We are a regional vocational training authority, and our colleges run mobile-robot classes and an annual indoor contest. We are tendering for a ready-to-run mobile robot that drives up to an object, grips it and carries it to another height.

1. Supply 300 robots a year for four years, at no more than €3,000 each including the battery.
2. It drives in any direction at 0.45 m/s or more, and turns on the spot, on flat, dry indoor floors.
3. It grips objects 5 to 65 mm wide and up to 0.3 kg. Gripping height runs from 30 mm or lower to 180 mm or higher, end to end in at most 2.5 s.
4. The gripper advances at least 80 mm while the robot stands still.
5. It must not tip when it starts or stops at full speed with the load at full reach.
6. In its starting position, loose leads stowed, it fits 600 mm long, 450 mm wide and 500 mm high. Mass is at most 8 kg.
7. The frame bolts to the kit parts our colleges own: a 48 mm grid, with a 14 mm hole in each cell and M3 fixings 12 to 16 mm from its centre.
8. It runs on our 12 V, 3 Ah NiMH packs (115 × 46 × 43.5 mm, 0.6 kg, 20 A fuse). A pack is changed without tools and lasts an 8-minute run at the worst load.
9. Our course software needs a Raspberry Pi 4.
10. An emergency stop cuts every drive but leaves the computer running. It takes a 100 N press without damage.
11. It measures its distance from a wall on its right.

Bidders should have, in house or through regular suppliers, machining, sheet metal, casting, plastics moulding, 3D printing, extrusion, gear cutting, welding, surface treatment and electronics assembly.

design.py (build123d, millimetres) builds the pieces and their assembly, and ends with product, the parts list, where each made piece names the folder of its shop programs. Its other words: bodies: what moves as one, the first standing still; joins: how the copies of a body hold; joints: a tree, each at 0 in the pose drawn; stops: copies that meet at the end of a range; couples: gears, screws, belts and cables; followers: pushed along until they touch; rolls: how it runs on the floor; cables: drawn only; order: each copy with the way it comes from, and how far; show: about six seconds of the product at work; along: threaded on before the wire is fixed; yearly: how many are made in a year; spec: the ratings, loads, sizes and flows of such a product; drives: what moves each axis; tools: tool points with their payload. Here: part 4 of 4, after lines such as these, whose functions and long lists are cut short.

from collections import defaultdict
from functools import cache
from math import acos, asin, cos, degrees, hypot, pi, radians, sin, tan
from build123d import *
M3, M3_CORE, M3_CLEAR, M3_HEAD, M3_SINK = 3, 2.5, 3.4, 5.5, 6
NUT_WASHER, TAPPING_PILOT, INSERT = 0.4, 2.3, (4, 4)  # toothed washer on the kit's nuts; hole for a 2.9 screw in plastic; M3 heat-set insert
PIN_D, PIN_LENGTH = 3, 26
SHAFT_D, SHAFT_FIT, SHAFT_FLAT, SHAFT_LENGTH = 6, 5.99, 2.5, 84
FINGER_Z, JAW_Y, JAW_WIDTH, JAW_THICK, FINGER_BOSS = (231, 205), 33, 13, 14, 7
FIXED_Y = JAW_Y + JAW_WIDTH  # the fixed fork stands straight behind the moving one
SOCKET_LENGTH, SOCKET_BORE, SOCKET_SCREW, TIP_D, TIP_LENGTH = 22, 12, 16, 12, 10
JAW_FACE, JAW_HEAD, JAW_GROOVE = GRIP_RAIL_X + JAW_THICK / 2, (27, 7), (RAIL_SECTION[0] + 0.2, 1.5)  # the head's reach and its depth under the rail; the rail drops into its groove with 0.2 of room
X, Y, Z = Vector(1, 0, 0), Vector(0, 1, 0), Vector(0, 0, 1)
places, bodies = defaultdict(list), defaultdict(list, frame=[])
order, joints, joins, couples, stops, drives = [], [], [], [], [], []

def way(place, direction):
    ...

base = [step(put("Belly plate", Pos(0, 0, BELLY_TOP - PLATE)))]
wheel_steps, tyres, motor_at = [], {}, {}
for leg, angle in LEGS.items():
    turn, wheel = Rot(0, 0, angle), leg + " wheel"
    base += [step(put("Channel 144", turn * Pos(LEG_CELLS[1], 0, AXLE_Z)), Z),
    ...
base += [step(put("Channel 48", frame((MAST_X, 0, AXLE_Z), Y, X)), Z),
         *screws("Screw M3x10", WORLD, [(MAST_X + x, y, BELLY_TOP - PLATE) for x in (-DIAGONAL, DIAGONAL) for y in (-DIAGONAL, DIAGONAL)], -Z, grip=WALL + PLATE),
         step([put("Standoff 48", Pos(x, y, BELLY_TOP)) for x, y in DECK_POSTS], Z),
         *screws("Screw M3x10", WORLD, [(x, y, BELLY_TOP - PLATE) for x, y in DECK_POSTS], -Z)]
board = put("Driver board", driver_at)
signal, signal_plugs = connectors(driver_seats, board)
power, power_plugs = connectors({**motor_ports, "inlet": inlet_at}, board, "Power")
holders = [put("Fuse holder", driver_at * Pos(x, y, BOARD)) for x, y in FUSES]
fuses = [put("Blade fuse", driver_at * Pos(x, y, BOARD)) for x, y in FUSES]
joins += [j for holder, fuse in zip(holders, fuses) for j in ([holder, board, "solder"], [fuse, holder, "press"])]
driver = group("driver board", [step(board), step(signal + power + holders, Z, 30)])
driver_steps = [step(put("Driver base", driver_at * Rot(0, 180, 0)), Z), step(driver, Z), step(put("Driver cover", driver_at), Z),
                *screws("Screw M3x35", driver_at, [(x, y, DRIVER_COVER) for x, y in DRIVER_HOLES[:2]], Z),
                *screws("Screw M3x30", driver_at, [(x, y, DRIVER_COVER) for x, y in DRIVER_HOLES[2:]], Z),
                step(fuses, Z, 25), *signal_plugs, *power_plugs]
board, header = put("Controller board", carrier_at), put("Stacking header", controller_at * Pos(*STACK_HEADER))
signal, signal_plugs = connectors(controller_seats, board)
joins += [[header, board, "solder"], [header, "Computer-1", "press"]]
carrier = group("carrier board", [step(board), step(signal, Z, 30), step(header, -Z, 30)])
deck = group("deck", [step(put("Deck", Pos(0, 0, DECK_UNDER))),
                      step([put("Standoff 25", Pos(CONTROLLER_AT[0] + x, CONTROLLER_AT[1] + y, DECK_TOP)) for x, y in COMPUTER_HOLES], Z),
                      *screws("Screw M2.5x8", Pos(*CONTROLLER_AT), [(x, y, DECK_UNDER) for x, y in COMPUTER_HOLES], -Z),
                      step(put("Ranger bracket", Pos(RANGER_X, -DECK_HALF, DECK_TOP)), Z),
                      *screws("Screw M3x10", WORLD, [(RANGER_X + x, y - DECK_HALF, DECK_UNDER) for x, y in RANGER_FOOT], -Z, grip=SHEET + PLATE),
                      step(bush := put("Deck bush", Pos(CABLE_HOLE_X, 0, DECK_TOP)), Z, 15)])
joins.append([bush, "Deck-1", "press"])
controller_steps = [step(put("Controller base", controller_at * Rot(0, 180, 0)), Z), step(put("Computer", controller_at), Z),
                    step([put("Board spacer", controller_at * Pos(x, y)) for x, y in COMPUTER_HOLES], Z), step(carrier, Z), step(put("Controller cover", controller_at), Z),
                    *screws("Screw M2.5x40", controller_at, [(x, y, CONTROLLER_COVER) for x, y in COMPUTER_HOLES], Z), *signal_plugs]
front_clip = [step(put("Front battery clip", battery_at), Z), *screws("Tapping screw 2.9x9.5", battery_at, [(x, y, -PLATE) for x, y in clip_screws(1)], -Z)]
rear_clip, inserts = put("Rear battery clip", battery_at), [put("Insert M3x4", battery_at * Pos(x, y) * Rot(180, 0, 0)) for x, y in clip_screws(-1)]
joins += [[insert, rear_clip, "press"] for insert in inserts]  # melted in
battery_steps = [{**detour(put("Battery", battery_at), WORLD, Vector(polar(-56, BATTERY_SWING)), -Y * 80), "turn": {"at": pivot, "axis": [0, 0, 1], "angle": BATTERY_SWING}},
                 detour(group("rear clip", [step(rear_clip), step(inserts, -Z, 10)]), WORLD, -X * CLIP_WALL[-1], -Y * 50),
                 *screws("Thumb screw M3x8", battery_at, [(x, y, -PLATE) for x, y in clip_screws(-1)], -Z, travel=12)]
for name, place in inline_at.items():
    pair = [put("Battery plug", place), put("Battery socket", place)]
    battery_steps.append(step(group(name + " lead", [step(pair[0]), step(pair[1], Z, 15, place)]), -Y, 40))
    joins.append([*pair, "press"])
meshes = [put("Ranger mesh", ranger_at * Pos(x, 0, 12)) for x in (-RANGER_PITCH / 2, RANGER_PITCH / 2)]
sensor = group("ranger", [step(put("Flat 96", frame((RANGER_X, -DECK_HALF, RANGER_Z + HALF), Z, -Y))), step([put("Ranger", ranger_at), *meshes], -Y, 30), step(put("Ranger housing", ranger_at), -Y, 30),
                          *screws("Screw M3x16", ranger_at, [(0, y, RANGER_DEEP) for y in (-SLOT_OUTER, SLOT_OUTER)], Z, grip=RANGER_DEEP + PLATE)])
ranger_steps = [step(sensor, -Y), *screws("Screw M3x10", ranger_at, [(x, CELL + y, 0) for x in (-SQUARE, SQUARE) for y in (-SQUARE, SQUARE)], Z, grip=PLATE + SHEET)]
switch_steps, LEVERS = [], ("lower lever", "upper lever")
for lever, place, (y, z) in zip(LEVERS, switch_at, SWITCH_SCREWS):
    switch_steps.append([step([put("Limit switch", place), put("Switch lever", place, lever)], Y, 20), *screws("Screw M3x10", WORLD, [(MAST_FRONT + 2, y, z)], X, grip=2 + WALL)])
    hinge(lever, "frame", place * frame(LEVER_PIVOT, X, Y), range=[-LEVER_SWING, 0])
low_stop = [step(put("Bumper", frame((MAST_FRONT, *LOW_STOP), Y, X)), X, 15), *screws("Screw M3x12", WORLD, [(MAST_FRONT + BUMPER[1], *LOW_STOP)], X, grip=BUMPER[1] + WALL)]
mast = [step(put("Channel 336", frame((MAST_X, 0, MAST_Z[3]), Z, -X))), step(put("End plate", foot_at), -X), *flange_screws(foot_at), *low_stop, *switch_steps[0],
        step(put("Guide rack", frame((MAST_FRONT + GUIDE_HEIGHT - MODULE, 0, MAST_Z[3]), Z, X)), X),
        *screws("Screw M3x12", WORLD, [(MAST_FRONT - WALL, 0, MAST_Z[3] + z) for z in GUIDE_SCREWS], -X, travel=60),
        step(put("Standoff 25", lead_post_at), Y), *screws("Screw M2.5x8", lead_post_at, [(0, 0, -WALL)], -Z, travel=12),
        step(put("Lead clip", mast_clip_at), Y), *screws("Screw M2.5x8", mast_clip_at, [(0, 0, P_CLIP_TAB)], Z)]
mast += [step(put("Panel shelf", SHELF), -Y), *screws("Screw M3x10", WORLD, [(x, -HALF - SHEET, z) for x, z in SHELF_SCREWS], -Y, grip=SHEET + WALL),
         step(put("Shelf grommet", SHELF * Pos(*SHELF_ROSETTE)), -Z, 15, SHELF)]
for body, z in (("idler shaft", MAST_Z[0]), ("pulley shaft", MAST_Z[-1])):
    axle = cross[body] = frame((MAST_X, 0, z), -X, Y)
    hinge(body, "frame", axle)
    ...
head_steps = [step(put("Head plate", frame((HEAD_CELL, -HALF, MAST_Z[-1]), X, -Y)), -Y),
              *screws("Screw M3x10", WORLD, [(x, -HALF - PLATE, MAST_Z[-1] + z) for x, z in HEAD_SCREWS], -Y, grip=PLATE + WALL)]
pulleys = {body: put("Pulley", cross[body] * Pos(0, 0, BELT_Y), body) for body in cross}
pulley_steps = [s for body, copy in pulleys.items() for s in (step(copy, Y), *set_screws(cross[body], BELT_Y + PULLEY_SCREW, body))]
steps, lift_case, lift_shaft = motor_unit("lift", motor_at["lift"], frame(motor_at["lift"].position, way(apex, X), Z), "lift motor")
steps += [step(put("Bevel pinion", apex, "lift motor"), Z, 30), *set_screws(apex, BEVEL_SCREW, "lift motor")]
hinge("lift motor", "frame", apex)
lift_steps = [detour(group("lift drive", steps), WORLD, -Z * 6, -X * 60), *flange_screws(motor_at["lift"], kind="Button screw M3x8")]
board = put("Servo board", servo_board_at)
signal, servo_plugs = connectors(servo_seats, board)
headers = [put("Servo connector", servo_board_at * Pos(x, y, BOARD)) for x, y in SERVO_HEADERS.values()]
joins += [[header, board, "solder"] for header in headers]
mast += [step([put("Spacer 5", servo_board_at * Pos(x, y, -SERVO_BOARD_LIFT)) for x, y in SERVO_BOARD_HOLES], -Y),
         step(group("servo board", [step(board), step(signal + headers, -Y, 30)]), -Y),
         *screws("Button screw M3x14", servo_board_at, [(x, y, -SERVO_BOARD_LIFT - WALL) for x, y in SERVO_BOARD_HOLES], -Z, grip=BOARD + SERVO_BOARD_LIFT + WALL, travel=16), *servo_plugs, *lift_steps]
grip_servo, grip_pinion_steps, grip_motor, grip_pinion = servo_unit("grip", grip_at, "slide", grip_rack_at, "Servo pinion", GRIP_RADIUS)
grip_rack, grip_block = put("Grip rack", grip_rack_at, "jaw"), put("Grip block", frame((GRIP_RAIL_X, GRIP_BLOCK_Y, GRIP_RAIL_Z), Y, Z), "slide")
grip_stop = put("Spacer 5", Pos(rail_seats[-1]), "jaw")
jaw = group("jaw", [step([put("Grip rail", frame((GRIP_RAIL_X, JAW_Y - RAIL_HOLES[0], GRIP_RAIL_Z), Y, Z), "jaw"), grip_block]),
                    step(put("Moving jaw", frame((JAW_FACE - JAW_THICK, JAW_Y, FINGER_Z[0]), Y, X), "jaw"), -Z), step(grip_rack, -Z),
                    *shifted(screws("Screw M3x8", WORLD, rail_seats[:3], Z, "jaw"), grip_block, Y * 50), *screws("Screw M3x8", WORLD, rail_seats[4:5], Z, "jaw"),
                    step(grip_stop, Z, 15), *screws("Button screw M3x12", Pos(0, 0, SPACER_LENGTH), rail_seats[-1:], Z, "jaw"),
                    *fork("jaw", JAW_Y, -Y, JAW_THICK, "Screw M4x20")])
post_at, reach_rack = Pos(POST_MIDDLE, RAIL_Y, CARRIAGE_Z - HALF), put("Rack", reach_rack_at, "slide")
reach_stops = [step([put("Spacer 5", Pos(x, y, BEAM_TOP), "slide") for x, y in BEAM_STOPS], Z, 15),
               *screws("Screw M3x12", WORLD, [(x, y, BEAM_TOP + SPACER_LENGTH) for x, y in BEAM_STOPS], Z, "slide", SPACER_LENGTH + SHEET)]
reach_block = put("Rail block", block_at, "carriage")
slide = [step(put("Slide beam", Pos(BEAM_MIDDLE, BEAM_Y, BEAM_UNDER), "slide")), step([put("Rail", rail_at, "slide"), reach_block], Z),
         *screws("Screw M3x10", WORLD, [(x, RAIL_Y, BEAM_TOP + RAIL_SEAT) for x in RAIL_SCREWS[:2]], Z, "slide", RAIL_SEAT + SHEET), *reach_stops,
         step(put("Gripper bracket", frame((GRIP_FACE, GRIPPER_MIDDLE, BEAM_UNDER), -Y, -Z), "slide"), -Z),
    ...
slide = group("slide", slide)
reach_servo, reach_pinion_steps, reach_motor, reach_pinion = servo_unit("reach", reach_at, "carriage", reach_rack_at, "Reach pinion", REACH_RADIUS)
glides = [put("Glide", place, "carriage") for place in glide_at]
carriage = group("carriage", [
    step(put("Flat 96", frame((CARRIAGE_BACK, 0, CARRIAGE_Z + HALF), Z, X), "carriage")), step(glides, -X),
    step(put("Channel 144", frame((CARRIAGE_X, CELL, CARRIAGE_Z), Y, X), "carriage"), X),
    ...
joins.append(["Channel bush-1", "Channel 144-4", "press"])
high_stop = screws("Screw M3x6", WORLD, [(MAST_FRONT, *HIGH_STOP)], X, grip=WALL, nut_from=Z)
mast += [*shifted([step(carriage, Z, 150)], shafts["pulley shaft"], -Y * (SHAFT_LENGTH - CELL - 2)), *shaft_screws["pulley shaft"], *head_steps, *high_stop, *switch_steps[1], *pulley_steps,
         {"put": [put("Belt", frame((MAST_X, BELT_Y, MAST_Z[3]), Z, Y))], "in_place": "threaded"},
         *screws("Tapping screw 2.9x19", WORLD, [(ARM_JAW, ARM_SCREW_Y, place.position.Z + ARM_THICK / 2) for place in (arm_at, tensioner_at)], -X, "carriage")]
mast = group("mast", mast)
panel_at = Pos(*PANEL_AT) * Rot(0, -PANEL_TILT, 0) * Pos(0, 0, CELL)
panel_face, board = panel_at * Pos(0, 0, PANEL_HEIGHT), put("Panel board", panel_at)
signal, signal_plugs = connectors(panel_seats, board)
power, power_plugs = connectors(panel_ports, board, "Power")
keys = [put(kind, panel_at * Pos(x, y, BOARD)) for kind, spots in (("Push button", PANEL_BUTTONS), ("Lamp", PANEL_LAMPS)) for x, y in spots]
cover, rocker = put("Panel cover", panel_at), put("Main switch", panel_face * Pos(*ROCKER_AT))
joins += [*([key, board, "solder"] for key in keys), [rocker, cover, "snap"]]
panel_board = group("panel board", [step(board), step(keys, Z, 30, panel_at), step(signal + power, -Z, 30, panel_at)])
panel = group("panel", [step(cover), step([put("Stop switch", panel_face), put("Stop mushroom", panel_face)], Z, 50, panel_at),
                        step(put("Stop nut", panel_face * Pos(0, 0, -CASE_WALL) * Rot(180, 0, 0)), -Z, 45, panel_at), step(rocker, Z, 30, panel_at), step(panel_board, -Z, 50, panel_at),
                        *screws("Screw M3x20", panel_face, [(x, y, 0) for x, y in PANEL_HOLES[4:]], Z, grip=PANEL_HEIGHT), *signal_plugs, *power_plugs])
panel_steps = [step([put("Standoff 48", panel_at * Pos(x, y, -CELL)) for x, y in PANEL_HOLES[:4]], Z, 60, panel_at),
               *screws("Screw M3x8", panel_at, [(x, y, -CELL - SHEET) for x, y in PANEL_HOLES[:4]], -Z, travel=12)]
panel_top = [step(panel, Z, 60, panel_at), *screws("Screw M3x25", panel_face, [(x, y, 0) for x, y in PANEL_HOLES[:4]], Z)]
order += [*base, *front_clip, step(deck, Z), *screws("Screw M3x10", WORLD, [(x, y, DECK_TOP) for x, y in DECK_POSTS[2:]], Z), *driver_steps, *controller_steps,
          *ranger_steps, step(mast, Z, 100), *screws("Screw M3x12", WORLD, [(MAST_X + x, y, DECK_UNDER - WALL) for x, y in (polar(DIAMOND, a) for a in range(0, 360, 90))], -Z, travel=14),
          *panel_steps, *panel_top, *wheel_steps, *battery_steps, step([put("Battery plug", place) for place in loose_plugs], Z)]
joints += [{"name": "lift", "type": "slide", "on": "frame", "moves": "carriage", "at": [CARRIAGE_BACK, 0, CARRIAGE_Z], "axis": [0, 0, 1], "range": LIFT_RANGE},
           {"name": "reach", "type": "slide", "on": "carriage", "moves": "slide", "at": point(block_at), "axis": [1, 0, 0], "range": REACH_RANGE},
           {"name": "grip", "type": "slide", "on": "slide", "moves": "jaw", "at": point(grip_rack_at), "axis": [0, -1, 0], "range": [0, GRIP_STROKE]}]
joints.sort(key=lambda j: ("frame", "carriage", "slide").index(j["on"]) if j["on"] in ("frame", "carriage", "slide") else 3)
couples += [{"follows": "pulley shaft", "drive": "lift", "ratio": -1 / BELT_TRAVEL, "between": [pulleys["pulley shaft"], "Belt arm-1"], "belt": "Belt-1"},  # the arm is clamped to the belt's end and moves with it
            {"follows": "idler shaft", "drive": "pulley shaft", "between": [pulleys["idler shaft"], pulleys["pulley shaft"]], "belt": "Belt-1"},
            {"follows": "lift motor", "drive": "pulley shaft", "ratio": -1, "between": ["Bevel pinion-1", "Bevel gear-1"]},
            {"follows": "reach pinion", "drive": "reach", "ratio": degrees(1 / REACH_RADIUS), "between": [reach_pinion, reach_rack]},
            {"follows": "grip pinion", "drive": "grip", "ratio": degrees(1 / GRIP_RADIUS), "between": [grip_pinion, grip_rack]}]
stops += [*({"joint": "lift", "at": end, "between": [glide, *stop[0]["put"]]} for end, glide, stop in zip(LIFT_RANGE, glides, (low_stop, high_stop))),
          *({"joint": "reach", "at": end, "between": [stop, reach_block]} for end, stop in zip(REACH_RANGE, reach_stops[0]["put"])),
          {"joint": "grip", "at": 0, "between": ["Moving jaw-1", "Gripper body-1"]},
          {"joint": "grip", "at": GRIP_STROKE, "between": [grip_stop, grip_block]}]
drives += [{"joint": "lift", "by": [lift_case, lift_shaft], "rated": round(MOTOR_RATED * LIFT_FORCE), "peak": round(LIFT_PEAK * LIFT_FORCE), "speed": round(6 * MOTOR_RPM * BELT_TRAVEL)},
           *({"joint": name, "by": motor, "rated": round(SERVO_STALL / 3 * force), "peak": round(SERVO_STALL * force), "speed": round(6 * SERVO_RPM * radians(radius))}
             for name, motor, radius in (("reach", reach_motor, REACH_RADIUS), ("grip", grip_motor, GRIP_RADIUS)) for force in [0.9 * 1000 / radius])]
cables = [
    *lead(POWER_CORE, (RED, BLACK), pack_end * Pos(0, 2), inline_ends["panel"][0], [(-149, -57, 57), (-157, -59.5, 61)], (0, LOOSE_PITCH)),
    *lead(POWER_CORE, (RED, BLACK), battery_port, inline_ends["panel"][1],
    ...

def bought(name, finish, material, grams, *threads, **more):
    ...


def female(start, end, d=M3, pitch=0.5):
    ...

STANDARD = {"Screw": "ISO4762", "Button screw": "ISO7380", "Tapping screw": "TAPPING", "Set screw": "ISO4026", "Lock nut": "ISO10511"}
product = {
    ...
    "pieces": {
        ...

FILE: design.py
        "Main switch": bought("rocker switch 19 x 13, snap-in, 20 A at 12 V", "black plastic", "PA6", 4),
        "Push button": bought("tactile push button 12 x 12 with cap", "white plastic", "PA6", 1.5),
        "Lamp": bought("LED lamp 5 mm on a spacer, 20 mA", "#d8f0d8 plastic", "PC", 0.4),
        "Nut M3": bought("self-locking nut M3 with captive toothed washer", "zinc steel", "steel", 0.4, female((0, 0, NUT_WASHER), (0, 0, NUT_WASHER + 2.4))),
        "Thumb screw M3x8": bought("knurled thumb screw DIN 653 M3x8", "zinc steel", "steel", 2.5, {"male": True, "d": M3, "pitch": 0.5, "from": [0, 0, 0], "to": [0, 0, -8]}),
        "Insert M3x4": {"bought": "INSERT M3x4"},
        # set screws, and the screws of hubs, pinions, fingers and motors, go in with medium threadlocker
        "Roller pin": {"bought": f"ISO2338 {PIN_D}x{PIN_LENGTH}"},
        **{name: {"bought": f"{STANDARD[kind]} {size}", "finish": "zinc steel"} for name in places for kind, _, size in [name.rpartition(" ")] if kind in STANDARD},
    },
    "bodies": dict(bodies),
    "joins": joins,
    "joints": joints,
    "stops": stops,
    "couples": couples,
    "followers": [{"joint": lever, "between": [*bodies[lever], glide], "toward": 1} for lever, glide in zip(LEVERS, glides)],
    "drives": drives,
    "tools": [{"on": "Finger tip-4", "at": [JAW_FACE + SOCKET_LENGTH - SOCKET_BORE + SHAFT_LENGTH - TIP_LENGTH / 2, FIXED_Y, FINGER_Z[1]], "payload_kg": 0.3}],
    "rolls": {"along": [0, 1, 0], "wheels": [[wheel, *treads] for wheel, treads in tyres.items()]},
    "cables": cables,
    "order": order,
    "show": [{"move": {"roll": -160, "grip": 70}, "seconds": 1.2}, {"move": {"lift": -180}, "seconds": 1.8}, {"move": {"reach": 70}, "seconds": 0.8},
             {"move": {"grip": 30}, "seconds": 0.5}, {"move": {"lift": 0, "reach": -20}, "seconds": 1.8}, {"move": {"roll": 0}, "seconds": 1}],
    "spec": {"grams": 7000, "volts": 12,
             "loads": [{"on": "Stop mushroom-1", "newtons": 100, "way": way(panel_at, -Z)}]},
}
